Hand-over note, visit to the regional water utility

The utility wants a four-wheel, remote-controlled robot chassis. It will carry their inspection instruments through pumping stations, wet galleries and along embankments, so that staff need not go in. They buy by open tender together with their neighbours, 120 a year. The ceiling is EUR 9,000 each without instruments, so our works cost should stay below EUR 5,000. The tender also asks that wear parts be standard sizes, sold by several dealers.

What it has to do:
- Carry 20 kg, with its centre up to 100 mm above the mounting face. Their instrument plates have M6 T-nuts for 8 mm slots, in two rows 285 mm apart, and need at least 350 mm of free slot in each row, to shift fore and aft.
- Drive at 1.6 m/s on the level. Climb a 15 degree ramp with full payload, and hold there with the power off.
- Patrol for 2.5 hours on a charge.
- Stay within 700 mm long, 600 mm wide and 400 mm high without instruments, turn round inside a 900 mm circle, and clear 75 mm obstacles under the body.
- Weigh no more than 40 kg. Two people lift it into a van by its bodywork, with up to 150 N a hand.
- Work outdoors, in rain and dust, to IP54.
- Run on the 4.10/3.50-4 tyres (260 mm across, 84 mm wide, with tubes) that their depots stock for carts.
- Take commands from a hand-held radio transmitter, or from the instruments' computer by RS-232 on a nine-pin D-sub, which also supplies 12 V at 1.5 A.
- Stop within 1 m from full speed on the level, on a stop command or when the radio link is lost.

Their depot has hand tools and no lift. They want to reach the battery and the drives without taking the instruments off their mountings.

---

**Turning in a 900 mm circle**

The turning circle settles the steering. With steered front wheels on a 360 mm wheelbase, 30 degrees of lock gives a radius of 360 / tan 30 = 620 mm at the middle of the rear axle alone, so the circle is far too large. I steer by running the two sides at different speeds, which turns the robot on the spot. The wheels stand at 360 mm wheelbase and 424 mm track. The outermost tread corners then sweep a circle of about 790 mm, and the whole machine is 620 mm long and 508 mm wide.

Skid steering costs torque. I take 33 kg for the robot and 20 kg for payload, so each wheel carries 53 x 9.81 / 4 = 130 N. On the spot, with this track and wheelbase, about 0.65 of the tyres' grip works in the driving direction. At a friction of 0.8 a side needs 2 x 130 x 0.13 x 0.65 x 0.8 = 18 N m, and 22 N m at 1.0. The ramp needs only 53 x 9.81 x sin 15 x 0.13 / 2 = 8.7 N m a side, so turning sizes the drive.

**Two drives or four**

A motor at each wheel would save the belts. But I want no springs, for cost, and on rough ground one wheel may then carry most of its side. Each of four motors would need nearly the full side torque. That adds two gearmotors of 3.1 kg and two drivers. One drive a side, coupled to both wheels, sends its torque to whichever wheel grips. The price ceiling points the same way.

Each side gets a 24 V, 400 W servo motor of 1.27 N m at 3,000 rpm and a 25:1 planetary gearbox. That gives 1.27 x 25 x 0.92 = 29 N m, and 120 rpm or 1.63 m/s at the tyre. The driver limits the peak to 37 N m, and the gearbox is rated 40. A spring-applied brake of 0.64 N m holds 16 N m a side, against the ramp's 8.7.

Motor and gearbox are 226.5 mm long and the tub is 315 mm wide inside, so two cannot lie end to end. The left one lies across the tub over the rear axle, the right one over the front axle. One HTD 8M belt a side, 20 mm wide and 1,000 mm long, runs round three 24-tooth pulleys. A chain would need oil beside the electronics. At peak the belt pulls 37 / 0.0306 = 1,210 N, against 1,400 N working pull for the belt and 1,500 N radial load for the gearbox. The slack run's tension adds to the gearbox's load, so it must be set low and tested at peak torque. The least wrap is a quarter turn, six teeth.

**A tub that is frame and enclosure at once**

A tube frame with panels would need a seal along every panel. I fold a tub instead: floor, bevels and end walls from one 2.28 mm blank of 5052 aluminium, with two sides welded on. Its floor is 86 mm above the ground. Steel in the same gauges would add about 15 kg to the bodywork and break the 40 kg limit. At 120 a year, laser and press brake need no moulds, which a cast or moulded body would.

Thin walls cannot hold the axles alone. A 4.76 mm doubler is welded inside each side, and its top edge is bent into a shelf. The gearmotor hangs under the shelf on a steel mount, which slides in slots to tension the belt. The tail of the motor lies on a rest on the floor. The electronics tray lies on top of both shelves.

Each axle turns in a 6004 and a 6005 bearing, 30 mm apart, in a turned aluminium housing screwed on from outside. The worst case is the axle away from the drive, at peak torque in one driving direction, when only the other wheel grips. Both belt runs then pull on its pulley and load the inner bearing with about 2 x 1,210 x 57 / 30 = 4,600 N. A 6004 carries 5,000 N at rest, and the slack run's tension can use up the difference: it does so at 5,000 x 30 / 57 / 2 - 1,210 = 106 N, so this is to be tested. Axles are stainless 420, because the seal's land and the wheel end stand in the weather. Bearings, seals, belts and keys are catalogue sizes, as the tender asks.

**Wheels from stocked tyres**

A small 4 inch tyre is hard to lever over a one-piece rim, so the rim is split. Two spun steel halves are clamped between a keyed hub and a steel ring. Spinning needs only a simple former. A flat cap hides nut and valve. Its single bolt holds nothing else, so a tyre is pumped with the wheel on the ground.

**Lid, rails and bodywork**

The instrument plates ask for two slotted rails at 285 mm centres. They are 6063 extrusions, 446 mm long, screwed from under the lid so that the slots stay clear. The end caps reach 22 mm in at each end, which leaves 402 mm for T-nuts.

Screws round the lid's top would end up under the instruments. Two hooks hold it at the front instead, and two M5 screws in the rear skirt. With these out, the lid is drawn back and lifted off, payload and all. A 6 mm foam gasket seals it, and the heads of the rail screws stop it at 4 mm.

Fenders of 2.66 mm sheet double as lifting points. Plate stays behind their end flaps lead the pull into the side walls.

**Power, leads and stopping**

At 160 W on average, 2.5 hours take 160 x 2.5 / 24 = 17 Ah, so the battery is a 24 V, 20 Ah pack. It feeds both drivers through a 50 A fuse and a contactor. The drivers are bolted to the bare floor, which cools them. A controller board on the tray takes commands from a radio receiver, or by RS-232 through a sealed D-sub in the rear wall, and makes the instruments' 12 V. Leads run in clips on the walls above the shelves and under the tray, and those from above the tray go down to the drivers through two grommets well inboard of the belts.

The stop must not depend on software. The transmitter's stop channel feeds a timer that drops a relay 0.2 s after the last good pulse. Contactor, drive torque and the brakes' lift all go with it. The brakes give 2 x 16 / 0.13 = 246 N, or 4.6 m/s². Stopping takes 0.2 x 1.63 + 1.63² / 9.2 = 0.6 m. If the robot's own centre is 170 mm up, the centre with payload is near 280 mm, and wheels lift only at about 9.81 x 180 / 280 = 6.3 m/s². That is with the payload in the middle. Braking takes up 280 x 4.6 / 9.81 = 131 mm of the 180, so the payload's centre may stand about 49 x 53 / 20 = 130 mm fore or aft. How far the utility shifts it is still to be asked.

Whoever is caught by the robot may not be the one who holds the transmitter, and a flat button is hard to hit. So the front wall has a sealed emergency stop with a red 40 mm mushroom head, which cuts the same supply as the relay. Its hole is 299 mm above the ground. At 295.5 mm, enough for a flat button, its 30 mm collar would foul the front plate by 1.4 mm; now it clears it by 2 mm. The switch reaches 36 mm in from the wall's face, tabs included, and the right gearmotor passes it by 3.5 mm on its way out. One with stacked contact blocks could stand in the way. The front plate is fitted from below, under the head.

**Assembly and service**

Nuts and studs are pressed into the loose sheets, then the tub is welded and coated. Axle cartridges go on from outside. Next come drivers, belts, gearmotors, battery and the loaded tray, then bodywork, wheels and lid. To change a belt, the gearmotor is unplugged, its three screws are taken out, and it is drawn 24 mm inward, raised past the shelf, moved 13.5 mm back outward and lifted out. The belt then has 1,000 - 912 = 88 mm of slack. The other drive and the tray stay in place.

**Check against the brief**

- Size: met, 620 x 508 x 363 mm of 700 x 600 x 400. Turning circle: met, 790 mm of 900. Ground clearance: met, 86 mm for 75.
- Mass: met. I estimate 33 kg, of 40 allowed. Weigh the first one.
- Payload of 20 kg: rails and lid to be tested under load. Free slot: met, 402 mm in each rail for 350, at 285 mm centres.
- Speed: 1.63 m/s on the tyre's free radius; to be tested, since a loaded tyre rolls slightly less far per turn. Ramp: met for torque and for holding, 29 and 16 N m a side for 8.7; grip on wet concrete to be tested.
- Run time: to be tested on a real patrol, since 160 W is an estimate.
- Stopping: 0.6 m by calculation; brake and relay delays to be tested.
- Lifting at 150 N a hand: to be tested. IP54: to be tested.
- Tyres and standard wear parts: met. Radio, RS-232 and 12 V supply: to be tested; the transmitter is bought separately.
- Service with the instruments on: met, though a fully loaded lid weighs over 20 kg and takes two people.
- Cost: not costed. The parts and work must be priced against the EUR 5,000 before release. Two drives instead of four, folded sheet, spun rims and catalogue wear parts serve it.

Weak spots still open: the tyres clear the fenders by only 7.6 mm, so packed mud will rub; the fenders must sit higher. The inner axle bearings have little in hand at peak torque; if the belt jumps teeth with its slack run under 106 N, they must be larger or the driver's peak lower. The transmitter must be switched on even when the robot is commanded by wire; either the utility agrees to that, or the timer needs a second input. With a dead battery the brakes stay on, and the robot must be carried; they need a hand release or an outside supply.

design.py (build123d, millimetres) builds the pieces and their assembly, and ends with product, the parts list, where each made piece names the folder of its shop programs. Its other words: bodies: what moves as one, the first standing still; joins: how the copies of a body hold; joints: a tree, each at 0 in the pose drawn; couples: gears, screws, belts and cables; rolls: how it runs on the floor; cables: drawn only; order: each copy with the way it comes from, and how far; show: about six seconds of the product at work; along: threaded on before the wire is fixed; carries: the load of its use; yearly: how many are made in a year; spec: the ratings, loads, sizes and flows of such a product; drives: what moves each axis; tools: tool points with their payload; unit: two parts of one bought reducer or screw; tolerances: datums, sizes and fits that matter, by piece. Part 1 of 3:

FILE: design.py
"""Four-wheel skid-steer UGV base. X runs across to the robot's left, the front is at -Y."""

from math import atan, cos, degrees, pi, radians, sin, sqrt, tan

from build123d import *


# Sheet gauges, each with its inside bend radius
SKIN_T, SKIN_R = 1.9, 2
TUB_T, TUB_R = 2.28, 2.5
FENDER_T, FENDER_R = 2.66, 3
FRAME_T, FRAME_R = 4.76, 6
PLATE_T = 3.42  # flat pieces only
CLEAR = {3: 3.4, 4: 4.5, 5: 5.5, 6: 6.6, 8: 9}  # clearance holes
PITCH = {4: 0.7, 5: 0.8, 6: 1, 8: 1.25}
CLINCH_HOLE = {4: 5.4, 5: 6.4, 6: 8.7}
CLINCH_SHANK, CLINCH_THREAD, CLINCH_L = 1, 7.1, 11.2  # blind clinch nuts, which let no water through
LOOSE_HOLE = 6  # where a screw joins two bent or welded pieces
STANDOFF_HOLE, STUD_D, STUD_L = 4.2, 4, 15  # self-clinching standoffs M3 and flush-head studs M4

# Axes
AXLE_Y, AXLE_Z = 180, 130
WHEEL_X = 212
STATIONS = [(1, -AXLE_Y), (-1, -AXLE_Y), (1, AXLE_Y), (-1, AXLE_Y)]  # side and y of the four wheels
SIDES = (1, -1)

# Lid and rails
DECK_Z, DECK_X, DECK_FRONT, DECK_REAR = 348, 163, -252, 269
SKIRT_ANGLE, SKIRT_DROP = 45, 22
POINT_Y, POINT_DROP = -151, 45
LID_SCREW_X, LID_SCREW_DOWN = 102, 14.5  # in the rear skirt, measured down its slope
STIFFENER_Y, STIFFENER_L, STIFFENER_W, STIFFENER_H = 75, 250, 30, 12
RAIL_X, RAIL_L, RAIL_W, RAIL_H = 142.5, 446, 40, 15
RAIL_SLOT, RAIL_LIP = 8.2, 2.5  # slot 8 of the usual profile systems, for M6 T-nuts
RAIL_POCKET, RAIL_FLOOR, RAIL_WALL = 17, 6.2, 2
RAIL_SCREWS = (-180, -60, 60, 180)  # from under the lid
CAP_FOOT, CAP_TOP, CAP_LIP, CAP_PANEL = 15, 6.5, 2, (37, 10.5, 0.5)
CAP_TONGUE, CAP_PLAY, CAP_LEAF, CAP_CATCH, CAP_BARB, CAP_PRY = 10, 0.25, (10, 22, 1.6), 16, 0.8, (3, 1)
HOOK_X, HOOK_H, HOOK_TOE, HOOK_REACH, HOOK_PLAY = 100, 18, 8, 6, 0.3  # the play is as set, on the coated tub
HOOK_SCREW_YS, HOOK_EDGE, HOOK_TRAVEL, HOOK_FOOT = (-207, -189), 9, 2, 20  # it is set that far up or down

# Tub
TUB_X, TUB_Y, FLOOR_Z, TUB_CHAMFER = 160, 250, 86, 37
TUB_FLANGE, GASKET_T, LID_GAP = 28, 6, 4  # the heads of the rails' screws stop the lid with the foam squeezed by a third
GASKET_W, GASKET_NECK, GASKET_NOTCH = 11, 6, 26
TUB_TOP = DECK_Z - SKIN_T - LID_GAP
MITRE_GAP, CORNER_SEAL = 0.2, 14
INNER_X, INNER_Y, INNER_Z = TUB_X - TUB_T, TUB_Y - TUB_T, FLOOR_Z + TUB_T
BUTTON_Z, POWER_X, STOP_X, BUTTON_BEZEL = 299, 12, -63, 25.5
BUTTON_D = 22  # 22 mm panel switches to IEC 60947-5-1
STOP_COLLAR, STOP_HEAD, STOP_H = 30, 40, 32  # the emergency stop's collar clears the front plate, and its head the lid's skirt
CHARGE_AT, CHARGE_D, CHARGE_PITCH = (-23, 294.5), 16, 34
DATA_AT, DATA_CUT, DATA_SHELL, DATA_NOSE, DATA_PITCH = (38, 292), (20.5, 11.4), (19.3, 10.7), (16.3, 7.9), 25  # D-sub 9 to IEC 60807-3
JACK_D, JACK_PITCH, JACK_HOLE, JACK_FLATS, JACK_H, JACK_L = 2.845, 0.635, 3.1, 4.76, 5.3, 9.5  # its screwlocks, 4-40 UNC
PANEL_SEAL_T, PANEL_GAP, SOCKET_FACE = 1, 0.8, 2.8  # flat seals lie under buttons, sockets and vent, squeezed by a fifth
VENT_AT, VENT_D = (0, 235), 12  # behind the rear plate
AERIAL_HOLE_AT, AERIAL_HOLE_D = (0, 228), 8  # behind the front plate
BRACKET_W, BRACKET_TOP, BRACKET_FOOT, BRACKET_SLOPE = 50, 344.5, 318, 20

# Fenders and end plates
DIP_Z, DIP_X = 234, 232
CREST_Y, CREST_Z, CREST_X = 268, 293, 249.5
FENDER_SLOPE = degrees(atan((CREST_Z - DIP_Z) / CREST_Y))
LEAN = 29  # of flaps and end plates, from upright
FLAP_L, FLAP_X, FLAP_TIP_X, FLAP_CORNER = 76, 156, 224.5, 8
CHEEK_ANGLE, CHEEK_L = 37, 55.5
TABS = ((18, 23, 11.5), (178, 46, 26))  # from the dip, width, and down to the screw
TAB_EDGE, TAB_RELIEF, FENDER_GAP = 6.5, 2.7, 1
STAY_Y, STAY_ZS, STAY_EDGE, STAY_WELD = 232, (246, 270), 9, (10, 68)  # its screws, and its seam down the flap
PROP_WELD, PROP_NOSE, PROP_GAP = (66, 88), (208, 217), 1.5
SHIELD_Z, SHIELD_X, SHIELD_SIDE, SHIELD_L, SHIELD_TIP_X = 282.5, 130, 53.5, 93, 44
EAR_H, EAR_TOP_X, EAR_FOOT_X, EAR_SCREW = 18.5, 96.5, 77, (112, 290.5)
SLOT_W, SLOT_X = 6, 34.5
SLOTS = ((27.5, 112), (42.5, 89.5), (58, 77))  # down the slope, and outer end
WINDOW, WINDOW_DOWN = (42, 30), 40.5

# Wheels
TYRE_R, TYRE_W, TREAD_DEPTH, TREAD_PITCHES, BLOCK_L = 130, 84, 2.7, 20, 32
SHOULDER_W, WIDEST_R, BEAD_TOE_W = 36, 94, 23
RIM_T, RIM_LIP_R, RIM_HALF_W = 1.52, 66, 38.5
BEAD_R, BEAD_HALF_W = 50.8, 32.5  # 4 inch bead seat
WELL_R, WELL_HALF_W = 35, 16
RIM_PCD, RIM_RING_T = 50, 3.42
VALVE_R, VALVE_Z, VALVE_TURN, VALVE_TILT = 44, 9, 35, 27  # a TR87 bent valve, behind the cap
VALVE_D, VALVE_HOLE, VALVE_KNEE, VALVE_L, VALVE_SWING = 8, 10.2, 10.5, 27, 40
HUB_D, HUB_FLANGE_D, HUB_FLANGE_T, HUB_END_X = 32, 66, 8, 224
HUB_CAP_D, HUB_CAP_T, HUB_CAP_SKIRT, HUB_CAP_X = 96, 1.21, 5, 235.5
END_WASHER_D, END_WASHER_T = 32, 2.5
HUB_X = WHEEL_X - RIM_T - HUB_FLANGE_T
HUB_L = HUB_END_X - HUB_X

# Axle cartridges, as distances from the middle plane
INNER_BEARING, OUTER_BEARING, BEARING_W = (20, 42), (25, 47), 12  # bore and outside of a 6004, which floats, and a 6005, which locates
INNER_BEARING_X, OUTER_BEARING_X = 148, 178
SHOULDER_X, COLLAR_X = INNER_BEARING_X + BEARING_W, OUTER_BEARING_X + BEARING_W
SEAL_D, SEAL_W = 30, 7  # DIN 3760 AS; it shares the outer bearing's bore
HOUSING_IN_X, HOUSING_OUT_X, HOUSING_RELIEF_D = 145, 200, 43
SPIGOT_D, SPIGOT_HOLE, SPIGOT_RELIEF, NOSE_D = 50, 50.4, (49.3, 1.5), 56
HOUSING_FLANGE_D, HOUSING_FLANGE_T, HOUSING_PCD = 86, 8, 68
O_RING, O_GROOVE_W, O_GROOVE_DEPTH = (78, 2), 2.8, 1.5  # lies outside the screws
PULLEY_SEAT_D, PULLEY_X, PULLEY_PLAY, AXLE_IN_X = 18, 141, 0.02, 113.5
HUB_SEAT_D, HUB_SEAT_X, HUB_PLAY, HUB_KEY_X = 20, HUB_END_X - 0.5, 0.04, 213  # the play leaves room for the hub's zinc
AXLE_WAIST_D, AXLE_WAIST_X, CAP_THREAD = 24.6, 174, 14
NUT_THREAD, NUT_RELIEF, NUT_WASHER = (16, 1.5), (13.7, 2.65), (17, 30, 3)
KEY, DRIVE_KEY = (6, 18, 3.5), (5, 20, 3)  # DIN 6885 A: width, length, depth in the shaft
KEYWAY_RISE, KEYSEAT_GRIP = {6: 2.8, 5: 2.3}, 0.02  # keyseats are P9
SHAFT_CLIPS = {20: (19, 1.2, 1.3, 2.6), 25: (23.9, 1.2, 1.3, 3)}  # DIN 471: groove, thickness, groove's width, width of the back
BORE_CLIP = (49.5, 1.75, 1.85, 4.4)  # DIN 472 for 47: the same

# Belt drives: on each side one belt runs round both axles and the gearmotor, which stands over one of them
TEETH, BELT_TEETH, BELT_PITCH, BELT_W, BELT_BACK, TOOTH_H, TOOTH_R = 24, 125, 8, 20, 2.2, 3.4, 2.5  # HTD 8M
PULLEY_R = TEETH * BELT_PITCH / 2 / pi - 0.69
PULLEY_L, PULLEY_RIM_T, PULLEY_RIM_D, PULLEY_BOSS_D = 28, 1.5, 66, 26  # the belt, 5.6 thick, passes the 8.7 between flange and floor
SET_SCREW_L, SET_SCREW_WAYS = 12, ((1, 0, 0), (0, 1, 0))  # one on the key, one square to it
BELT_X = PULLEY_X - PULLEY_L / 2
BELT_RUN = (BELT_TEETH - TEETH) * BELT_PITCH - 2 * AXLE_Y  # the upright and the slanting span together
DRIVE_Z = AXLE_Z + (BELT_RUN**2 - (2 * AXLE_Y) ** 2) / (2 * BELT_RUN)

# Gearmotors: the left one at the rear, the right one at the front
GEARBOX_X, RATIO, GEARBOX_D, GEARBOX_L, ADAPTER_L = 107, 25, 60, 91.5, 30  # PLQE060
GEARBOX_FLANGE, GEARBOX_FLANGE_T, GEARBOX_PCD, GEARBOX_PILOT_H = 70, 10, 75, 3
OUTPUT_D, OUTPUT_L, OUTPUT_SHOULDER = 16, 32, 4
MOTOR_W, MOTOR_L, MOTOR_PILOT, MOTOR_PCD, MOTOR_FLANGE_T, MOTOR_THREAD = 60, 135, 50, 70, 7, 12  # 60 mm servo flange
MOTOR_SHAFT_D, MOTOR_SHAFT_L = 14, 30
MOTOR_PLUGS, PLUG = {"motor": 62, "brake": 88, "encoder": 114}, (9, 20, 16)  # back from the flange
MOUNT_W, MOUNT_R, MOUNT_SCREWS, MOUNT_TRAVEL, SUNK_HEAD = 78, 5, (-30, 0, 30), (12, 4), 11.2  # its slots reach inward and outward
DRAW_BACK, DRAW_UP, DRAW_ACROSS = 24, 94.5, 13.5  # its way out: back out of belt and shelf, up past the shelf, across to the middle, and up
REST_X, REST_L, REST_TRIM = 70, 40, (1.5, 6, 2)  # the trim's wall, depth and crown

# Inner frame and electrics
DOUBLER_X, DOUBLER_Y, DOUBLER_FOOT, DOUBLER_WINDOW = INNER_X - FRAME_T, 220, 95, (250, 122, 179)  # the window's length, height and middle
SHELF_Z, SHELF_X, SHELF_END, SHELF_RELIEF = 268, 113, 135, 3  # each shelf stops short of the other side's motor
SEAT_X, SEAT_Y = 119, 124  # and is narrower where its own gearmotor hangs
TRAY_X, TRAY_FRONT, TRAY_WAIST, TRAY_REAR, TRAY_REAR_XS = 130, -17, 112, 140, (-116, 76)
TRAY_LIP, TRAY_STUD_X, TRAY_STUD_YS = 11, 122, (-2, 100)
TRAY_Z = SHELF_Z + FRAME_T
TRAY_TOP = TRAY_Z + SKIN_T
BATTERY, BATTERY_Y, BATTERY_STUD_X = (170, 124, 82), -82, 100
WELD_STUD_L, WELD_STUD_FLANGE = 16, 7.5
PAD, PAD_T, PAD_SQUEEZED, STRAP_W = (160, 30), 3, 2, 36
BATTERY_Z = INNER_Z + SKIN_T + PAD_SQUEEZED
BATTERY_TOP = BATTERY_Z + BATTERY[2]
DRIVER_AT, DRIVER, DRIVER_HOLES, BASE_T = (42, 70), (70, 112, 30), (50, 124), 4
RESISTOR_AT, RESISTOR, RESISTOR_HOLES = (0, 176), (65, 24, 24), (35, 37)
POWER_WAY, SIGNAL_WAY, GROMMET_D = (58, 66), (58, 104), 26  # where the leads go down through the tray, far from both belts
CHARGE_FUSE_AT, BOARD_FUSE_AT, FUSE_AT, CONTACTOR_AT, PRECHARGE_FUSE_AT, BUSBAR_AT = [(x, 16) for x in (-100, -80, -48, 0, 44, 68)]
STUD_PITCH, BLOCK_HOLES, CONTACTOR_HOLES = 22, 44, 52
BOARD, BOARD_AT, BOARD_T, BOARD_HOLES, BOARD_POST = (90, 150), (-36, 90), 1.6, (80, 140), 8
BOARD_Z, BOARD_CORNER = TRAY_Z + BOARD_POST, 3
RECEIVER_AT = (50, 240)
LOOM_Z, LOOM_OFF, LOOM_CLIPS, END_CLIP_X = 320, 8, (-125, 20, 125), 115  # the signal leads run round the walls, over the shelves
MOTOR_LOOM_Z, MOTOR_CLIPS = 296, LOOM_CLIPS[:2]  # the front motor's power and brake leads run under them, on the left wall
TRAY_CLIPS = {"motor": (-44, 104), "encoder": (-68, 104)}  # under the tray, for the rear motor's leads

UP, DOWN = (0, 0, 1), (0, 0, -1)
ON_BASE = (Align.CENTER, Align.CENTER, Align.MIN)
UNDER_BASE = (Align.CENTER, Align.CENTER, Align.MAX)


def setback(angle, radius):
    """From the sharp corner of a bend to where its radius begins."""
    return radius * tan(radians(abs(angle)) / 2)


def fold(plane, at, heading, span, angle, t, r):
    """Adds a bend to the sheet that lies on plane, and gives the plane of the next panel.
    The bend starts at the point at, and leaves the panel toward heading; span lies along it."""
    start = plane.location * Location((*at, 0), (0, 0, heading - 90))
    pivot = t + r if angle > 0 else -r
    section = start * Pos(sum(span) / 2, 0, t / 2) * Rot(90, 0, 0) * Face.make_rect(span[1] - span[0], t)
    axis = Axis((0, 0, pivot), (1 if angle > 0 else -1, 0, 0)).located(start)
    revolve(section, axis, abs(angle))
    return Plane(start * Pos(0, 0, pivot) * Rot(angle, 0, 0) * Pos(0, 0, -pivot))


def outline(plane, corners, rounds=()):
    """A sketch of a polygon; rounds lists (number of a corner, radius)."""
    with BuildSketch() as sketch:
        Polygon(*corners, align=None)
        for k, radius in rounds:
            fillet(sketch.vertices().sort_by_distance((*corners[k], 0))[0], radius)
    face = sketch.face()
    return plane * (face if face.normal_at().Z > 0 else -face)


def both_ways(half):
    """The corners of an outline that is symmetric about its second axis, from its right half."""
    return [*half, *[(-x, y) for x, y in reversed(half)]]


def strip(plane, half_width, length, corner=0):
    """A sketch of a rectangular panel that stands on plane's x axis."""
    rounds = [(1, corner), (2, corner)] if corner else []
    return outline(plane, both_ways([(half_width, 0), (half_width, length)]), rounds)


def turned(profile, rounds=()):
    """The half section of a round piece, from (diameter, z) pairs."""
    return outline(Plane.XZ, [(d / 2, z) for d, z in profile], rounds)


def wall(y):
    """An upright plane across the robot, with x to the left and z up."""
    return Plane.XZ.offset(-y)


def bolt_circle(pcd):
    """Four places on a circle, on the diagonals."""
    return [(pcd / 2 * cos(radians(a)), pcd / 2 * sin(radians(a))) for a in (45, 135, 225, 315)]


def corners_of(size):
    return [(a * size[0] / 2, b * size[1] / 2) for b in SIDES for a in SIDES]


# ---------------------------------------------------------------- tub
def tab_screws():
    """Y and z of the screws in a fender's four tabs."""
    c, s = cos(radians(FENDER_SLOPE)), sin(radians(FENDER_SLOPE))
    return [(e * (along * c + down * s), DIP_Z + along * s - down * c) for along, _, down in TABS for e in SIDES]


def stay_screws():
    """Y and z of the screws in its two stays"""
    return [(e * STAY_Y, z) for e in SIDES for z in STAY_ZS]


def axle_holes(screw_hole):
    """A sketch of the spigot and screw holes of two bearing housings, in y and z."""
    with BuildSketch() as holes:
        with Locations((-AXLE_Y, AXLE_Z), (AXLE_Y, AXLE_Z)):
            Circle(SPIGOT_HOLE / 2)
            with Locations(*bolt_circle(HOUSING_PCD)):
                Circle(screw_hole / 2)
    return holes.sketch


def d_shell(size, corner):
    """A sketch of a D-sub's outline, wide side up; its flanks lean by 10 degrees."""
    top = size[0] / 2 + corner * (tan(radians(50)) - 1)
    half = [(top - size[1] * tan(radians(10)), -size[1] / 2), (top, size[1] / 2)]
    return outline(Plane.XY, both_ways(half), [(k, corner) for k in range(4)])


FLOOR_STUDS = [*[(s * DRIVER_AT[0] + x, DRIVER_AT[1] + y) for s in SIDES for x, y in corners_of(DRIVER_HOLES)],
               *[(RESISTOR_AT[0] + x, RESISTOR_AT[1] + y) for x, y in corners_of(RESISTOR_HOLES)]]


def make_tub_hull():
    """Floor, both end walls and their top flanges, in one blank."""
    low, top = setback(45, TUB_R + TUB_T), TUB_R + TUB_T
    flat, slope = TUB_Y - TUB_CHAMFER - low, TUB_CHAMFER * sqrt(2) - 2 * low
    height = TUB_TOP - top - FLOOR_Z - TUB_CHAMFER - low
    span, neck, lip = (-INNER_X, INNER_X), TUB_X - top - MITRE_GAP, TUB_FLANGE - top
    floor = Plane.XY.offset(FLOOR_Z)
    with BuildPart() as hull:
        with BuildSketch(floor):
            Rectangle(2 * INNER_X, 2 * flat)
            with Locations(FLOOR_STUDS):
                Circle(STUD_D / 2, mode=Mode.SUBTRACT)
        extrude(amount=TUB_T)
        for end in SIDES:
            bevel = fold(floor, (0, end * flat), end * 90, span, 45, TUB_T, TUB_R)
            extrude(strip(bevel, INNER_X, slope), TUB_T)
            end_wall = fold(bevel, (0, slope), 90, span, 45, TUB_T, TUB_R)
            extrude(strip(end_wall, INNER_X, height), TUB_T)
            flange = fold(end_wall, (0, height), 90, (-neck, neck), 90, TUB_T, TUB_R)
            extrude(outline(flange, both_ways([(neck, 0), (neck - lip, lip)])), TUB_T)
        with BuildSketch(wall(-TUB_Y)):
            with Locations((POWER_X, BUTTON_Z), (STOP_X, BUTTON_Z)):
                Circle(BUTTON_D / 2 + 0.15)
            with Locations(AERIAL_HOLE_AT):
                Circle(AERIAL_HOLE_D / 2)
        extrude(amount=-TUB_T, mode=Mode.SUBTRACT)
        with BuildSketch(wall(TUB_Y)):
            with Locations(CHARGE_AT):
                Circle(CHARGE_D / 2 + 0.15)
                with GridLocations(CHARGE_PITCH, 0, 2, 1):
                    Circle(CLEAR[3] / 2)
            with Locations(DATA_AT):
                add(d_shell(DATA_CUT, 3.4))
                with GridLocations(DATA_PITCH, 0, 2, 1):
                    Circle(JACK_HOLE / 2)
            with Locations(VENT_AT):
                Circle(VENT_D / 2 + 0.15)
        extrude(amount=TUB_T, mode=Mode.SUBTRACT)
        with BuildSketch(wall(0)):
            with Locations([(s * EAR_SCREW[0], EAR_SCREW[1]) for s in SIDES]):
                Circle(CLINCH_HOLE[5] / 2)
        extrude(amount=TUB_Y, both=True, mode=Mode.SUBTRACT)
    return hull.part


def make_tub_side():
    """The left wall; turned half round it is the right one. The welds along its edges and across the mitres of its flange are dressed flat, and not drawn"""
    outer = TUB_R + TUB_T
    neck, lip = TUB_Y - outer - MITRE_GAP, TUB_FLANGE - outer
    face = Plane((TUB_X, 0, 0), x_dir=(0, -1, 0), z_dir=(-1, 0, 0))
    half = [(TUB_Y - TUB_CHAMFER, FLOOR_Z), (TUB_Y, FLOOR_Z + TUB_CHAMFER), (TUB_Y, TUB_TOP - outer)]
    with BuildPart() as side:
        extrude(outline(face, both_ways(half), [(k, outer) for k in (0, 1, 4, 5)]), TUB_T)
        flange = fold(face, (0, TUB_TOP - outer), 90, (-neck, neck), 90, TUB_T, TUB_R)
        extrude(outline(flange, both_ways([(neck, 0), (neck - lip, lip)])), TUB_T)
        with BuildSketch(face):
            add(axle_holes(CLEAR[6]))
            with Locations(tab_screws() + stay_screws()):
                Circle(CLINCH_HOLE[5] / 2)
        extrude(amount=TUB_T, mode=Mode.SUBTRACT)
    return side.part


def make_corner_seal():
    """A dab of sealant behind the bend reliefs in each top corner of the tub"""
    section = [(0, 0), (-CORNER_SEAL, 0), (0, -CORNER_SEAL)]
    with BuildPart() as seal:
        extrude(outline(Plane.XZ, section, [(0, TUB_R)]), CORNER_SEAL, both=True)
        extrude(outline(Plane.YZ, section, [(0, TUB_R)]), CORNER_SEAL, both=True, mode=Mode.INTERSECT)
    return seal.part


def add_doubler(end):
    """Adds a doubler at the left wall, with its gearmotor at the rear (1) or the front (-1)."""
    outer = FRAME_R + FRAME_T
    top, low = SHELF_Z - FRAME_R, SHELF_Z - FRAME_R - SHELF_RELIEF
    edge, seat, slots, studs = (INNER_X - outer - x for x in (SHELF_X, SEAT_X, BELT_X, TRAY_STUD_X))
    face = Plane((INNER_X, 0, 0), x_dir=(0, -1, 0), z_dir=(-1, 0, 0))
    inward, outward = MOUNT_TRAVEL
    plate = [(DOUBLER_Y, DOUBLER_FOOT), (DOUBLER_Y, top), (-SHELF_END, top), (-SHELF_END, low), (-DOUBLER_Y, low), (-DOUBLER_Y, DOUBLER_FOOT)]
    ledge = [(DOUBLER_Y, 0), (DOUBLER_Y, FRAME_T / 2), (INNER_Y, FRAME_T / 2), (INNER_Y, seat), (SEAT_Y, seat), (SEAT_Y + seat - edge, edge),
             (-SHELF_END, edge), (-SHELF_END, 0)]
    extrude(outline(face, [(-end * y, z) for y, z in plate], [(0, 12), (3, 2), (4, 12), (5, 12)]), FRAME_T)
    shelf = fold(face, (0, top), 90, sorted((-end * DOUBLER_Y, end * SHELF_END)), 90, FRAME_T, FRAME_R)
    extrude(outline(shelf, [(-end * y, v) for y, v in ledge], [(6, 8)]), FRAME_T)
    with BuildSketch() as in_plate:
        add(axle_holes(CLINCH_HOLE[6]))
        with Locations((0, DOUBLER_WINDOW[2])):
            RectangleRounded(*DOUBLER_WINDOW[:2], 25)
        with Locations(tab_screws()[2:]):
            Circle(5.5)
    with BuildSketch() as in_shelf:
        with Locations([(-end * (AXLE_Y + y + (outward - inward) / 2), slots) for y in MOUNT_SCREWS]):
            SlotCenterToCenter(inward + outward, CLEAR[6])
        with Locations([(-y, studs) for y in TRAY_STUD_YS]):
            Circle(STUD_D / 2)
    extrude([*(face * in_plate.sketch).faces(), *(shelf * in_shelf.sketch).faces()], FRAME_T, mode=Mode.SUBTRACT)


def make_left_doubler():
    """Stiffens the wall round both axles. Its shelf is welded to the rear wall, carries a gearmotor and the tray, and keeps the leads
    above it off the belt; the middle slot also lets a driver down to the pulley's set screws"""
    with BuildPart() as doubler:
        add_doubler(1)
    return doubler.part


def make_right_doubler():
    """Its shelf is welded to the front wall"""
    with BuildPart() as doubler:
        add_doubler(-1)
        mirror(about=Plane.YZ, mode=Mode.REPLACE)
    return doubler.part


def make_lid_bracket():
    """Welded to the rear wall; its slope lies under the lid's rear skirt"""
    outer, half = FENDER_R + FENDER_T, BRACKET_W / 2
    tip = setback(SKIRT_ANGLE, outer)
    knee = DECK_REAR + DECK_Z - SKIN_T * sqrt(2) - BRACKET_TOP
    leg = Plane((0, TUB_Y, BRACKET_TOP - outer), x_dir=(-1, 0, 0), z_dir=(0, 1, 0))
    with BuildPart() as bracket:
        extrude(strip(leg, half, BRACKET_FOOT - BRACKET_TOP + outer, 2), FENDER_T)
        top = fold(leg, (0, 0), 90, (-half, half), 90, FENDER_T, FENDER_R)
        reach = knee - TUB_Y - outer - tip
        extrude(strip(top, half, reach), FENDER_T)
        slope = fold(top, (0, reach), 90, (-half, half), SKIRT_ANGLE, FENDER_T, FENDER_R)
        extrude(strip(slope, half, BRACKET_SLOPE - tip, 2), FENDER_T)
        with Locations(lid_screw(0, SKIN_T)):
            Cylinder(CLINCH_HOLE[5] / 2, FENDER_T, align=UNDER_BASE, mode=Mode.SUBTRACT)
    return bracket.part


# ---------------------------------------------------------------- lid and rails
def lid_screw(x, depth=0):
    """Where a screw meets the outside of the rear skirt; z points out of the skirt."""
    c, s = cos(radians(SKIRT_ANGLE)), sin(radians(SKIRT_ANGLE))
    on_skirt = Plane((x, DECK_REAR + LID_SCREW_DOWN * c, DECK_Z - LID_SCREW_DOWN * s), x_dir=(1, 0, 0), z_dir=(0, s, c))
    return on_skirt.offset(-depth).location


LID_CORNERS = [Location((s * DECK_X, y, DECK_Z), (0, 0, 90 * k)) for k, (s, y) in enumerate(((1, DECK_REAR), (-1, DECK_REAR), (-1, DECK_FRONT), (1, DECK_FRONT)))]


def make_lid():
    """The deck and its skirt, with the four mitres open for welding."""
    back, c = setback(SKIRT_ANGLE, SKIN_R + SKIN_T), cos(radians(SKIRT_ANGLE))
    middle, half_l = (DECK_FRONT + DECK_REAR) / 2, (DECK_REAR - DECK_FRONT) / 2
    slant, point = (drop / sin(radians(SKIRT_ANGLE)) - back for drop in (SKIRT_DROP, POINT_DROP))
    deck = Plane((0, middle, DECK_Z), x_dir=(-1, 0, 0), z_dir=DOWN)
    skirts = [((0, half_l - back), 90, DECK_X, None), ((0, back - half_l), -90, DECK_X, None),
              ((DECK_X - back, 0), 0, half_l, middle - POINT_Y), ((back - DECK_X, 0), 180, half_l, POINT_Y - middle)]
    with BuildPart() as lid:
        with BuildSketch(deck):
            Rectangle(2 * (DECK_X - back), 2 * (half_l - back))
            with Locations([(s * RAIL_X, y - middle) for s in SIDES for y in RAIL_SCREWS]):
                Circle(CLEAR[4] / 2, mode=Mode.SUBTRACT)
        extrude(amount=SKIN_T)
        for at, heading, half, point_at in skirts:
            neck = half - back - 0.4
            skirt = fold(deck, at, heading, (-neck, neck), SKIRT_ANGLE, SKIN_T, SKIN_R)
            mitre = [(neck, 0), *[(half + (v + back - SKIN_T) * c - 0.2, v) for v in (1.5, slant)]]
            corners = both_ways(mitre)
            if point_at is not None:
                corners.insert(len(mitre), (point_at, point))
            extrude(outline(skirt, corners), SKIN_T)
        with Locations([lid_screw(s * LID_SCREW_X) for s in SIDES]):
            Cylinder(LOOSE_HOLE / 2, SKIN_T, align=UNDER_BASE, mode=Mode.SUBTRACT)
    return lid.part


def make_mitre_weld():
    """Closes a mitre of the skirt, and is ground to the radius of the bends before the lid is coated. The deck's corner is its origin."""
    outer = SKIN_R + SKIN_T
    back = setback(SKIRT_ANGLE, outer)
    with BuildPart(mode=Mode.PRIVATE) as core:
        with BuildSketch(Plane((-back, -back, -outer), x_dir=(1, 0, 0), z_dir=DOWN)):
            Rectangle(DECK_X, DECK_X, align=(Align.MAX, Align.MIN))
        extrude(amount=SKIRT_DROP, taper=SKIRT_ANGLE - 90)
    with BuildPart() as weld:
        add(offset(core.part, outer, mode=Mode.PRIVATE))
        add(offset(core.part, SKIN_R, mode=Mode.PRIVATE), mode=Mode.SUBTRACT)
        with Locations(Location((0, 0, -SKIRT_DROP), (0, 0, 45))):
            Box(3 * SKIRT_DROP, 2 * outer, 2 * SKIRT_DROP, align=ON_BASE, mode=Mode.INTERSECT)
        add(LID_CORNERS[0].inverse() * make_lid(), mode=Mode.SUBTRACT)
    return weld.part


def add_channel(length, width, height):
    """Adds a channel along x that lies on its web, legs up."""
    outer = SKIN_R + SKIN_T
    extrude(Face.make_rect(length, width - 2 * outer), SKIN_T)
    for e in SIDES:
        leg = fold(Plane.XY, (0, e * (width / 2 - outer)), e * 90, (-length / 2, length / 2), 90, SKIN_T, SKIN_R)
        extrude(strip(leg, length / 2, height - outer, 3), SKIN_T)


def make_lid_stiffener():
    """Keeps the deck from drumming"""
    with BuildPart() as stiffener:
        add_channel(STIFFENER_L, STIFFENER_W, STIFFENER_H)
    return stiffener.part


HOOK_TOP = TUB_TOP - TUB_T - HOOK_PLAY
HOOK_SCREW_Z, HOOK_Y = HOOK_TOP - HOOK_H / 2, sum(HOOK_SCREW_YS) / 2


def make_hook_bracket():
    """Welded under the lid, well clear of the tub's flanges; its leg carries a hook"""
    outer, half = FENDER_R + FENDER_T, HOOK_SCREW_YS[1] - HOOK_Y + HOOK_EDGE
    knee = DECK_Z - SKIN_T - outer
    leg = Plane((0, 0, knee), x_dir=(0, 1, 0), z_dir=(1, 0, 0))
    with BuildPart() as bracket:
        extrude(strip(leg, half, HOOK_TOP - HOOK_H - knee, 3), FENDER_T)
        foot = fold(leg, (0, 0), 90, (-half, half), 90, FENDER_T, FENDER_R)
        extrude(strip(foot, half, HOOK_FOOT - outer, 3), FENDER_T)
        with BuildSketch(leg):
            with Locations([(y - HOOK_Y, HOOK_SCREW_Z - knee) for y in HOOK_SCREW_YS]):
                Circle(CLINCH_HOLE[4] / 2)
        extrude(amount=FENDER_T, mode=Mode.SUBTRACT)
    return bracket.part


def make_lid_hook():
    """Reaches under the tub's front flange. It is set in its slots to suit each tub: with its screws just snug and the lid held on its stops,
    the flange pushes it down by its ramp. With the two rear screws out, the lid is drawn back and lifted off, payload and all"""
    toe, heel, bottom = TUB_FLANGE - TUB_Y - HOOK_REACH, HOOK_SCREW_YS[1] + HOOK_EDGE, HOOK_TOP - HOOK_H
    corners = [(heel, HOOK_TOP), (toe + HOOK_REACH / 2, HOOK_TOP), (toe, HOOK_TOP - 3), (toe, HOOK_TOP - HOOK_TOE),
               (HOOK_SCREW_YS[0] - HOOK_EDGE, bottom), (heel, bottom)]
    with BuildPart() as hook:
        extrude(outline(Plane.YZ, corners, [(0, 3), (1, 2), (3, 2), (4, 4), (5, 3)]), PLATE_T / 2, both=True)
        with BuildSketch(Plane.YZ):
            with Locations([(y, HOOK_SCREW_Z) for y in HOOK_SCREW_YS]):
                SlotCenterToCenter(2 * HOOK_TRAVEL, CLEAR[4], rotation=90)
        extrude(amount=PLATE_T, both=True, mode=Mode.SUBTRACT)
    return hook.part


GASKET_INSIDE = (2 * (TUB_X - TUB_FLANGE), 2 * (TUB_Y - TUB_FLANGE), 3)  # width, length and corner
RAIL_PLACES = [(s * RAIL_X, y) for s in SIDES for y in RAIL_SCREWS]


def gasket_corners():
    """Its outer edge, with a notch at each rail screw."""
    x, y = GASKET_INSIDE[0] / 2, GASKET_INSIDE[1] / 2 + GASKET_W
    notch = [(GASKET_W, -GASKET_NOTCH / 2 - 5), (GASKET_NECK, -GASKET_NOTCH / 2), (GASKET_NECK, GASKET_NOTCH / 2), (GASKET_W, GASKET_NOTCH / 2 + 5)]
    return both_ways([(x + GASKET_W, -y), *[(x + w, screw + dy) for screw in RAIL_SCREWS for w, dy in notch], (x + GASKET_W, y)])


def make_lid_gasket():
    """Closed-cell foam on the tub's top flange; it runs inside the rails' screws"""
    with BuildPart() as gasket:
        with BuildSketch():
            Polygon(*gasket_corners(), align=None)
            RectangleRounded(*GASKET_INSIDE, mode=Mode.SUBTRACT)
        extrude(amount=GASKET_T)
    return gasket.part


CHAMBER = ((RAIL_W - RAIL_POCKET) / 2 - 2 * RAIL_WALL, RAIL_H - 2 * RAIL_WALL)
CHAMBER_X = (RAIL_W + RAIL_POCKET) / 4
CATCH_HOLES, CATCH_D = (CAP_CATCH - RAIL_L / 2, RAIL_L / 2 - CAP_CATCH), 4.5  # for the caps' barbs


def rail_section():
    with BuildSketch() as section:
        Rectangle(RAIL_W, RAIL_H, align=(Align.CENTER, Align.MIN))
        with Locations((0, RAIL_FLOOR)):
            Rectangle(RAIL_POCKET, RAIL_H - RAIL_FLOOR - RAIL_LIP, align=(Align.CENTER, Align.MIN), mode=Mode.SUBTRACT)
            Rectangle(RAIL_SLOT, RAIL_H, align=(Align.CENTER, Align.MIN), mode=Mode.SUBTRACT)
        with Locations([(s * CHAMBER_X, RAIL_H / 2) for s in SIDES]):
            Rectangle(*CHAMBER, mode=Mode.SUBTRACT)
        fillet(section.vertices(), 0.8)
    return section.sketch


def make_rail():
    """Its screws come up through the lid and end within the floor, so the slot is clear from end to end."""
    with BuildPart() as rail:
        extrude(Plane.XZ * rail_section(), RAIL_L / 2, both=True)
        with Locations([(0, y, 0) for y in RAIL_SCREWS]):
            Cylinder(2, RAIL_FLOOR, align=ON_BASE, mode=Mode.SUBTRACT)  # M4
        with Locations([(0, y, 0) for y in CATCH_HOLES]):
            Cylinder(CATCH_D / 2, RAIL_FLOOR, align=ON_BASE, mode=Mode.SUBTRACT)
    return rail.part


def make_rail_cap():
    """Two tongues guide it; a screwdriver slides under the bevelled tip of the barbed leaf and lifts it, to let T-nuts in"""
    leaf_w, leaf_l, leaf_t = CAP_LEAF
    under, catch = RAIL_FLOOR + CAP_PLAY, 1.5 - CAP_CATCH
    leaf = [(0, under), (CAP_PRY[0] - leaf_l, under), (-leaf_l, under + CAP_PRY[1]), (-leaf_l, under + leaf_t), (0, under + leaf_t)]
    barb = [(catch, under), (catch, RAIL_FLOOR - CAP_BARB), (catch - 3, under)]
    side = [(0, 0), (CAP_FOOT, 0), (CAP_FOOT, CAP_LIP), (CAP_TOP + 0.5, RAIL_H - CAP_LIP), (CAP_TOP, RAIL_H), (0, RAIL_H)]
    low, high = Vector(0, *side[2]), Vector(0, *side[3])
    slope = Plane((low + high) / 2, x_dir=(1, 0, 0), z_dir=(high - low).cross(Vector(1, 0, 0)))
    with BuildPart() as cap:
        extrude(outline(Plane.YZ, side, [(2, 1), (4, 1)]), RAIL_W / 2, both=True)
        with BuildSketch(slope):
            RectangleRounded(*CAP_PANEL[:2], 0.8)
        extrude(amount=-CAP_PANEL[2], mode=Mode.SUBTRACT)
        with BuildSketch(Plane.XZ):
            with Locations([(s * CHAMBER_X, RAIL_H / 2) for s in SIDES]):
                RectangleRounded(CHAMBER[0] - 2 * CAP_PLAY, CHAMBER[1] - 2 * CAP_PLAY, 1.2)
        extrude(amount=CAP_TONGUE)
        chamfer(cap.edges().group_by(Axis.Y)[0], 0.8)
        extrude(outline(Plane.YZ, leaf), leaf_w / 2, both=True)
        extrude(outline(Plane.YZ, barb), 1.25, both=True)
    return cap.part


# ---------------------------------------------------------------- fenders and end plates
def make_fender():
    """The right fender; turned half round it is the left one."""
    outer, c, s = FENDER_R + FENDER_T, cos(radians(FENDER_SLOPE)), sin(radians(FENDER_SLOPE))
    flap_angle = FENDER_SLOPE + 90 - LEAN
    dip, crest, cheek_back = setback(2 * FENDER_SLOPE, FENDER_R), setback(flap_angle, outer), setback(CHEEK_ANGLE, outer)
    run, drop = CREST_Y / c - dip - crest, FLAP_L - crest
    edge, inner, root = TUB_X + FENDER_GAP, TUB_X + outer, FLAP_X + cheek_back
    reach = (FLAP_X - SHIELD_X - 0.5) / cos(radians(CHEEK_ANGLE)) - cheek_back
    top = Plane((0, dip * c, DIP_Z + dip * s), x_dir=(-1, 0, 0), z_dir=(0, s, -c))
    with BuildPart() as fender:
        extrude(outline(top, [(edge, 0), (DIP_X, 0), (CREST_X, run), (root + 1, run), (root + 1, run - 5), (edge, run - 8)]), FENDER_T)
        flap = fold(top, (0, run), 90, (root + 1, CREST_X), flap_angle, FENDER_T, FENDER_R)
        extrude(outline(flap, [(root, 0), (CREST_X, 0), (FLAP_TIP_X, drop), (root, drop)], [(2, FLAP_CORNER)]), FENDER_T)
        cheek = fold(flap, (root, 0), 180, (0, drop), CHEEK_ANGLE, FENDER_T, FENDER_R)
        extrude(outline(cheek, [(0, 0), (drop, 0), (CHEEK_L - crest, reach), (0, reach)]), FENDER_T)
        for along, width, down in TABS:
            with BuildSketch(top):
                with Locations((inner, along - dip)):
                    RectangleRounded(2 * outer, width + 2 * TAB_RELIEF, 1, align=(Align.MAX, Align.CENTER))
                    with GridLocations(0, width + TAB_RELIEF, 1, 2):
                        SlotCenterToCenter(TAB_RELIEF, TAB_RELIEF)
            extrude(amount=FENDER_T, mode=Mode.SUBTRACT)
            tab = fold(top, (inner, along - dip), 180, (-width / 2, width / 2), 90, FENDER_T, FENDER_R)
            extrude(strip(tab, width / 2, down + TAB_EDGE - outer, 2), FENDER_T)
            with Locations(tab * Pos(0, down - outer)):
                Cylinder(LOOSE_HOLE / 2, FENDER_T, align=ON_BASE, mode=Mode.SUBTRACT)
        mirror(about=Plane.XZ)
        fold(top, (0, 0), -90, (-DIP_X, -edge), -2 * FENDER_SLOPE, FENDER_T, FENDER_R)
    return fender.part


def make_fender_stay():
    """Welded behind a flap and screwed to the side wall, so that the robot can be lifted by its fenders"""
    c, s = cos(radians(LEAN)), sin(radians(LEAN))
    seam = [(CREST_Y + down * s - FENDER_T * c, CREST_Z - down * c - FENDER_T * s) for down in STAY_WELD]
    back = [(STAY_Y - STAY_EDGE, z + e * STAY_EDGE) for z, e in zip(STAY_ZS, (-1, 1))]
    with BuildPart() as stay:
        extrude(outline(Plane.YZ, seam + back, [(2, 4), (3, 4)]), PLATE_T / 2, both=True)
        with Locations([Plane((0, STAY_Y, z), z_dir=(1, 0, 0)) for z in STAY_ZS]):
            Cylinder(LOOSE_HOLE / 2, PLATE_T, mode=Mode.SUBTRACT)
    return stay.part


SHIELD = Plane((0, -TUB_Y - TUB_T, SHIELD_Z), x_dir=(-1, 0, 0), z_dir=(0, cos(radians(LEAN)), -sin(radians(LEAN))))


def make_rear_plate():
    """Drawn at the front wall, and turned half round for the rear one."""
    back = setback(LEAN, TUB_R)
    with BuildPart() as plate:
        extrude(outline(SHIELD, both_ways([(SHIELD_X, -back), (SHIELD_X, -SHIELD_SIDE), (SHIELD_TIP_X, -SHIELD_L)])), TUB_T)
        for s in SIDES:
            ear = fold(SHIELD, (0, -back), 90, sorted((s * EAR_FOOT_X, s * SHIELD_X)), -LEAN, TUB_T, TUB_R)
            corners = [(s * EAR_FOOT_X, 0), (s * SHIELD_X, 0), (s * SHIELD_X, EAR_H - back), (s * EAR_TOP_X, EAR_H - back)]
            extrude(outline(ear, corners, [(2, 3), (3, 3)]), TUB_T)
            with BuildSketch(ear):
                with Locations((s * EAR_SCREW[0], EAR_SCREW[1] - SHIELD_Z - back)):
                    Circle(CLEAR[5] / 2)
            with BuildSketch(SHIELD):
                for down, end in SLOTS:
                    with Locations((s * (SLOT_X + end) / 2, -down)):
                        SlotOverall(end - SLOT_X, SLOT_W)
            extrude(amount=TUB_T, mode=Mode.SUBTRACT)
    return plate.part


def make_front_plate():
    with BuildPart() as plate:
        add(make_rear_plate())
        with BuildSketch(SHIELD):
            with Locations((0, -WINDOW_DOWN)):
                RectangleRounded(WINDOW[0] + 0.5, WINDOW[1] + 0.5, 0.75)
        extrude(amount=TUB_T, mode=Mode.SUBTRACT)
    return plate.part


def make_plate_prop():
    """Welded behind the tip of an end plate; under a push it meets the wall before the ears bend"""
    seam = [tuple(SHIELD.from_local_coords((0, -down, TUB_T)))[1:] for down in PROP_WELD]
    nose = [(-TUB_Y - PROP_GAP, z) for z in PROP_NOSE]
    with BuildPart() as prop:
        extrude(outline(Plane.YZ, seam + nose, [(2, 2), (3, 2)]), PLATE_T / 2, both=True)
    return prop.part


def make_antenna_window():
    """Lies flush in the front plate, and lets the radio see out of the metal body."""
    with BuildPart() as window:
        with BuildSketch():
            RectangleRounded(*WINDOW, 0.5)
        extrude(amount=TUB_T)
        with BuildSketch(Plane.XY.offset(TUB_T)):
            RectangleRounded(WINDOW[0] + 14, WINDOW[1] + 14, 3)  # bonding flange
        extrude(amount=2)
        with BuildSketch(Plane.XY.offset(TUB_T)):
            RectangleRounded(WINDOW[0] - 5, WINDOW[1] - 5, 2)  # pocket for the antenna
        extrude(amount=2, mode=Mode.SUBTRACT)
    return window.part


# ---------------------------------------------------------------- wheels
RIM_LINE = [(HUB_D / 2 + 0.15, 0), (WELL_R, 0), (BEAD_R, WELL_HALF_W), (BEAD_R, BEAD_HALF_W), (RIM_LIP_R - 2, BEAD_HALF_W + 1.5), (RIM_LIP_R, RIM_HALF_W - 0.5)]
RIM_ROUNDS = [(1, 5), (2, 4), (3, 6), (4, 4.6)]
VALVE = Plane(Rot(0, 0, VALVE_TURN) * Pos(VALVE_R, 0, VALVE_Z) * Rot(0, -VALVE_TILT, 0))  # where it passes through the outer rim


def rim_envelope():
    """All that lies within the tyre side of a rim half, as a half section."""
    return outline(Plane.XY, [*RIM_LINE, (RIM_LIP_R, TYRE_W), (RIM_LINE[0][0], TYRE_W)], RIM_ROUNDS)


def rim_line():
    """The tyre side of a rim half."""
    edges = [e for e in rim_envelope().edges() if max(v.Y for v in e.vertices()) < RIM_HALF_W]
    return Wire(edges)


def sheet_section(line, t):
    """The section of a spun piece: sheet of thickness t on the side of line that faces the axis."""
    sides = [Face(line.offset_2d(t, side=side)) for side in (Side.LEFT, Side.RIGHT)]
    return Plane.XZ * min(sides, key=lambda face: face.center().X)


def make_inner_rim():
    with BuildPart() as rim:
        revolve(sheet_section(rim_line(), RIM_T), Axis.Z)
        with Locations(bolt_circle(RIM_PCD)):
            Hole(CLEAR[6] / 2, 2 * RIM_T)
    return rim.part


def make_outer_rim():
    with BuildPart() as rim:
        add(make_inner_rim())
        with Locations(VALVE):
            Cylinder(VALVE_HOLE / 2, VALVE_KNEE, mode=Mode.SUBTRACT)  # for the valve
    return rim.part


def make_rim_ring():
    """Holds the outer rim half against the tyre's 1.5 bar, as the hub's flange holds the inner one"""
    with BuildPart() as ring:
        with BuildSketch():
            Circle(HUB_FLANGE_D / 2 - 0.5)
            Circle(HUB_D / 2 + 0.25, mode=Mode.SUBTRACT)
            with Locations(bolt_circle(RIM_PCD)):
                Circle(CLEAR[6] / 2, mode=Mode.SUBTRACT)
        extrude(amount=RIM_RING_T)
    return ring.part


def hub_cap_line():
    r = HUB_CAP_D / 2
    with BuildLine(mode=Mode.PRIVATE) as line:
        FilletPolyline((CLEAR[8] / 2, 0), (r, 0), (r, HUB_CAP_SKIRT), radius=3 * HUB_CAP_T)
    return line.wire()


def make_hub_cap():
    with BuildPart() as cap:
        revolve(sheet_section(hub_cap_line(), HUB_CAP_T), Axis.Z)
    return cap.part


def air_room():
    """The section of the room that the inner tube fills, in radius and width."""
    half = [(WELL_R + 0.3, 0.1), (BEAD_R + 0.3, WELL_HALF_W), (BEAD_R + 2, BEAD_TOE_W), (72, 30), (94, 39), (117, 31), (123, 0.1)]
    corners = [*half[:-1], (half[-1][0], 0), *[(r, -w) for r, w in reversed(half[1:-1])]]
    corners[0] = (half[0][0], 0)
    rounds = [(0, 3), (4, 30), (5, 12), (6, 80), (7, 12), (8, 30)]
    return outline(Plane.XY, corners, rounds)


def tread_blocks():
    """A sketch of the three blocks of one pitch on one half of the tread: along the tread, and across it."""
    e = BLOCK_L / 2
    saw = [(-e, 28.5), (-8, 23.5), (0, 25.5), (8, 23.5), (e, 28.5)]
    with BuildSketch() as blocks:
        Polygon((-e, 4), (-11.5, 4), (-8, 0.5), (8, 0.5), (11.5, 4), (e, 4), (e, 13.5), (-e, 13.5), align=None)
        Polygon((-e, 16), (e, 16), *reversed(saw), align=None)
        Polygon(*[(a, w + 3) for a, w in saw], (e - 1, TYRE_W / 2), (1 - e, TYRE_W / 2), align=None)
    return blocks.sketch


def make_tyre():
    """The crown and the floor of its grooves are spheres about the wheel's centre."""
    half, base = TYRE_W / 2, TYRE_R - TREAD_DEPTH
    on_sphere = lambda radius, w: (sqrt(radius**2 - w**2), w)
    shoulder, edge, bead = on_sphere(base, SHOULDER_W - 2), on_sphere(TYRE_R, SHOULDER_W), (RIM_LIP_R - 3.5, BEAD_HALF_W + 2.5)
    with BuildSketch() as carcass:
        with BuildLine():
            ThreePointArc((shoulder[0], -shoulder[1]), (base, 0), shoulder)
            for s in SIDES:
                ThreePointArc((shoulder[0], s * shoulder[1]), (WIDEST_R, s * half), (bead[0], s * bead[1]))
                Line((bead[0], s * bead[1]), (BEAD_R - 2, s * bead[1]))
            Line((BEAD_R - 2, -bead[1]), (BEAD_R - 2, bead[1]))
        make_face()
        add([air_room(), rim_envelope(), rim_envelope().mirror(Plane.XZ)], mode=Mode.SUBTRACT)
        Rectangle(2 * BEAD_R + 4, 2 * BEAD_TOE_W, mode=Mode.SUBTRACT)
    with BuildSketch() as crown:
        with BuildLine():
            ThreePointArc((TYRE_R, 0), on_sphere(TYRE_R, SHOULDER_W / 2), edge)
            Polyline(edge, (106, half - 1.8), (106, half - 3.5), on_sphere(base - 1.5, SHOULDER_W - 2.5), on_sphere(base - 1, 15), (base - 1.5, 0), (TYRE_R, 0))
        make_face()
    with BuildPart() as pitch:
        extrude(Plane.YZ.offset(TYRE_R - 30) * tread_blocks(), 35, dir=(1, 0, 0))
        revolve(Rot(0, 0, 180) * (Plane.XZ * crown.sketch), Axis.Z, mode=Mode.INTERSECT)
    step = 360 / TREAD_PITCHES
    with BuildPart() as tyre:
        revolve(Rot(0, 0, step / 4) * (Plane.XZ * carcass.sketch), Axis.Z)
        halves = pitch.solids() + [block.rotate(Axis.X, 180).rotate(Axis.Z, step / 2) for block in pitch.solids()]
        add([block.rotate(Axis.Z, k * step, transform=True) for k in range(TREAD_PITCHES) for block in halves])
    return tyre.part

def make_inner_tube():
    """Its valve lies flat in the outer rim's dish, and takes a pump's head once the cap is off"""
    knee, swing = VALVE.offset(VALVE_KNEE).origin, radians(VALVE_TURN + VALVE_SWING)
    with BuildSketch() as skin:
        add(air_room())
        offset(amount=-1.2, mode=Mode.SUBTRACT)
    with BuildLine() as stem:
        FilletPolyline(VALVE.origin, knee, knee - Vector(cos(swing), sin(swing)) * VALVE_L, radius=5)
    with BuildPart() as tube:
        revolve(Plane.XZ * skin.sketch, Axis.Z)
        with Locations(VALVE.offset(-4)):
            Cylinder(VALVE_HOLE / 2 - 0.2, 7.5, align=ON_BASE)
        with BuildSketch(VALVE):
            Circle(VALVE_D / 2)
        sweep(path=stem.wire())
        with Locations(VALVE):
            Cylinder(1.5, 10, mode=Mode.SUBTRACT)
    return tube.part


def add_keyway(bore, width, z0, z1):
    """Cuts a hub's keyway toward +x."""
    with Locations((0, 0, z0)):
        Box(bore / 2 + KEYWAY_RISE[width], width, z1 - z0, align=(Align.MIN, Align.CENTER, Align.MIN), mode=Mode.SUBTRACT)


def add_groove(d, width, z):
    """Cuts a groove round a shaft, down to d; z is its upper flank."""
    revolve(Rot(0, 0, 180) * turned([(d, z - width), (d + 8, z - width), (d + 8, z), (d, z)]), Axis.Z, mode=Mode.SUBTRACT)


HUB_PROFILE = [(HUB_SEAT_D + 1, 0), (HUB_FLANGE_D - 1, 0), (HUB_FLANGE_D, 0.5), (HUB_FLANGE_D, HUB_FLANGE_T - 0.5),
               (HUB_FLANGE_D - 1, HUB_FLANGE_T), (HUB_D, HUB_FLANGE_T), (HUB_D, HUB_L - 0.5), (HUB_D - 1, HUB_L),
               (HUB_SEAT_D + 1, HUB_L), (HUB_SEAT_D, HUB_L - 0.5), (HUB_SEAT_D, 0.5)]


def make_wheel_hub():
    """Pilots both rim halves; the axle's nut clamps it against the collar"""
    with BuildPart() as hub:
        revolve(turned(HUB_PROFILE), Axis.Z)
        add_keyway(HUB_SEAT_D, KEY[0], 0, HUB_L)
        with Locations(bolt_circle(RIM_PCD)):
            Cylinder(3, HUB_FLANGE_T, align=ON_BASE, mode=Mode.SUBTRACT)  # M6
    return hub.part


# ---------------------------------------------------------------- axle cartridges
def from_datum(profile, datum):
    return [(d, x - datum) for d, x in profile]


INNER_SEAT, OUTER_SEAT = INNER_BEARING[1] + 0.01, OUTER_BEARING[1] - 0.01  # H7 and M7
INNER_JOURNAL, OUTER_JOURNAL = INNER_BEARING[0] + 0.01, OUTER_BEARING[0] + 0.01  # k6
FLANGE_X = TUB_X + HOUSING_FLANGE_T
HOUSING_OUTSIDE = from_datum([
    (SPIGOT_D - 2, HOUSING_IN_X), (SPIGOT_D, HOUSING_IN_X + 1), (SPIGOT_D, TUB_X), (HOUSING_FLANGE_D - 1, TUB_X), (HOUSING_FLANGE_D, TUB_X + 0.5),
    (HOUSING_FLANGE_D, FLANGE_X - 0.5), (HOUSING_FLANGE_D - 1, FLANGE_X), (NOSE_D + 1, FLANGE_X), (NOSE_D, FLANGE_X + 0.5),
    (NOSE_D, HOUSING_OUT_X - 1), (NOSE_D - 2, HOUSING_OUT_X)], TUB_X)
HOUSING_BORE = from_datum([
    (INNER_SEAT, HOUSING_IN_X), (INNER_SEAT, SHOULDER_X + 1), (HOUSING_RELIEF_D, SHOULDER_X + 3), (HOUSING_RELIEF_D, OUTER_BEARING_X),
    (OUTER_SEAT, OUTER_BEARING_X), (OUTER_SEAT, HOUSING_OUT_X - 1.2), (OUTER_BEARING[1] + 1, HOUSING_OUT_X)], TUB_X)
O_GROOVE_R = (O_RING[0] + O_RING[1]) / 2


def make_bearing_housing():
    """Bored from the nose in one setting. Axle, bearings and seal all go in from there, so a seal is renewed with just the wheel off."""
    groove, _, width, _ = BORE_CLIP
    with BuildPart() as housing:
        revolve(turned(HOUSING_OUTSIDE + HOUSING_BORE[::-1]), Axis.Z)
        with Locations((0, 0, COLLAR_X - TUB_X)):
            Cylinder(groove / 2, width, align=ON_BASE, mode=Mode.SUBTRACT)
        add_groove(*SPIGOT_RELIEF, 0)
        with BuildSketch():
            Circle(O_GROOVE_R + O_GROOVE_W / 2)
            Circle(O_GROOVE_R - O_GROOVE_W / 2, mode=Mode.SUBTRACT)
        extrude(amount=O_GROOVE_DEPTH, mode=Mode.SUBTRACT)
        with Locations(bolt_circle(HOUSING_PCD)):
            Cylinder(CLEAR[6] / 2, HOUSING_FLANGE_T, align=ON_BASE, mode=Mode.SUBTRACT)
    return housing.part


GRINDING_RELIEF = (0.5, 2)  # under the journal's diameter, and wide
CAP_PILOT_DEPTH, CENTRE_HOLE_D = CAP_THREAD + 4, 4
PULLEY_SEAT, HUB_SEAT = PULLEY_SEAT_D - PULLEY_PLAY, HUB_SEAT_D - HUB_PLAY
AXLE_INNER_END = from_datum([
    (PULLEY_SEAT - 1, AXLE_IN_X), (PULLEY_SEAT, AXLE_IN_X + 0.5), (PULLEY_SEAT, PULLEY_X), (INNER_BEARING[0] - 0.6, PULLEY_X), (INNER_JOURNAL, PULLEY_X + 1),
    (INNER_JOURNAL, SHOULDER_X), (AXLE_WAIST_D, SHOULDER_X), (AXLE_WAIST_D, AXLE_WAIST_X - 1), (OUTER_JOURNAL, AXLE_WAIST_X), (OUTER_JOURNAL, COLLAR_X)], COLLAR_X)
AXLE_OUTER_END = from_datum([
    (SEAL_D, COLLAR_X), (SEAL_D, HUB_X - 2), (SEAL_D - 2, HUB_X), (HUB_SEAT, HUB_X), (HUB_SEAT, HUB_SEAT_X - 0.5), (HUB_SEAT - 1, HUB_SEAT_X),
    (NUT_THREAD[0], HUB_SEAT_X), (NUT_THREAD[0], HUB_CAP_X - 1), (NUT_THREAD[0] - 2, HUB_CAP_X)], COLLAR_X)
AXLE_KEYS = [(HUB_SEAT_D, HUB_KEY_X), (PULLEY_SEAT_D, BELT_X)]  # each seat's diameter, and the key's middle
AXLE_JOURNALS = [(INNER_BEARING[0], INNER_BEARING_X), (OUTER_BEARING[0], OUTER_BEARING_X)]


def make_axle():
    """Stainless, since the seal's land and the wheel's end stand in the weather; the land is hardened to 50 HRC.
    Each bearing lies between a shoulder and a circlip of its own."""
    outside = AXLE_INNER_END + AXLE_OUTER_END
    start, end, core = outside[0][1], outside[-1][1], 8 - 1.2
    tapped = [(8, end), (8, end - CAP_THREAD), (core, end - CAP_THREAD), (core, end - CAP_PILOT_DEPTH),
              (0, end - CAP_PILOT_DEPTH - core / 2 * tan(radians(20)))]  # M8
    centre = [(0, start + CENTRE_HOLE_D / 2 / tan(radians(30))), (CENTRE_HOLE_D, start)]
    width, length, depth = KEY
    with BuildPart() as axle:
        revolve(Rot(0, 0, 180) * turned(outside + tapped + centre), Axis.Z)
        for d, x in AXLE_JOURNALS:
            add_groove(SHAFT_CLIPS[d][0], SHAFT_CLIPS[d][2], x - COLLAR_X)
            add_groove(d - GRINDING_RELIEF[0], GRINDING_RELIEF[1], x + BEARING_W - COLLAR_X)
        add_groove(*NUT_RELIEF, HUB_SEAT_X + NUT_RELIEF[1] - COLLAR_X)
        for d, x in AXLE_KEYS:
            with BuildSketch(Plane.YZ.offset(d / 2 - depth)):
                with Locations((0, x - COLLAR_X)):
                    SlotOverall(length, width - KEYSEAT_GRIP, rotation=90)
            extrude(amount=width, mode=Mode.SUBTRACT)
    return axle.part


def make_ring(bore, outside, width):
    """A washer, a flat seal, or one ring of a bearing."""
    with BuildPart() as ring:
        Cylinder(outside / 2, width, align=ON_BASE)
        Hole(bore / 2)
    return ring.part


def make_bearing(bore, outside):
    """The inner ring, and the outer ring with balls and seals."""
    split = bore + 0.32 * (outside - bore)
    with BuildPart() as outer:
        add(make_ring(split + 0.5, outside, BEARING_W))
        chamfer(outer.edges().filter_by(GeomType.CIRCLE).group_by(SortBy.RADIUS)[-1], 0.3)
    with BuildPart() as inner:
        add(make_ring(bore, split, BEARING_W))
        chamfer(inner.edges().filter_by(GeomType.CIRCLE).group_by(SortBy.RADIUS)[0], 0.3)
    return inner.part, outer.part


def make_lip_seal():
    """A sprung lip, and a dust lip on the weather's side."""
    outside = OUTER_BEARING[1] + 0.1
    with BuildPart() as seal:
        revolve(turned([(outside - 0.7, SEAL_W), (outside, SEAL_W - 0.6), (outside, 0), (outside - 3, 0), (outside - 3, SEAL_W - 2),
                        (SEAL_D + 4.5, SEAL_W - 2), (SEAL_D + 4, 1), (SEAL_D + 1, 1), (SEAL_D - 0.2, 2.2), (SEAL_D + 2, SEAL_W - 1.6),
                        (SEAL_D - 0.1, SEAL_W - 0.4), (SEAL_D + 0.6, SEAL_W)]), Axis.Z)
    return seal.part


def make_o_ring():
    with BuildPart() as ring:
        Torus(O_GROOVE_R, O_RING[1] / 2)
    return ring.part


def make_circlip(size, outward):
    """Tapers from its back to 0.6 of that at the gap; outward is 1 on a shaft, and -1 in a bore."""
    groove, t, _, back = size
    with BuildPart() as clip:
        with BuildSketch():
            circles = [(groove / 2, 0), (groove / 2 + outward * 0.8 * back, outward * 0.2 * back)]
            for (r, x), mode in zip(circles[::-outward], (Mode.ADD, Mode.SUBTRACT)):
                with Locations((x, 0)):
                    Circle(r, mode=mode)
            Rectangle(groove, 3, align=(Align.MAX, Align.CENTER), mode=Mode.SUBTRACT)
        extrude(amount=t)
    return clip.part


def make_key(width, length):
    with BuildPart() as key:
        with BuildSketch(Plane.YZ):
            SlotOverall(length, width, rotation=90)
        extrude(amount=width)
    return key.part
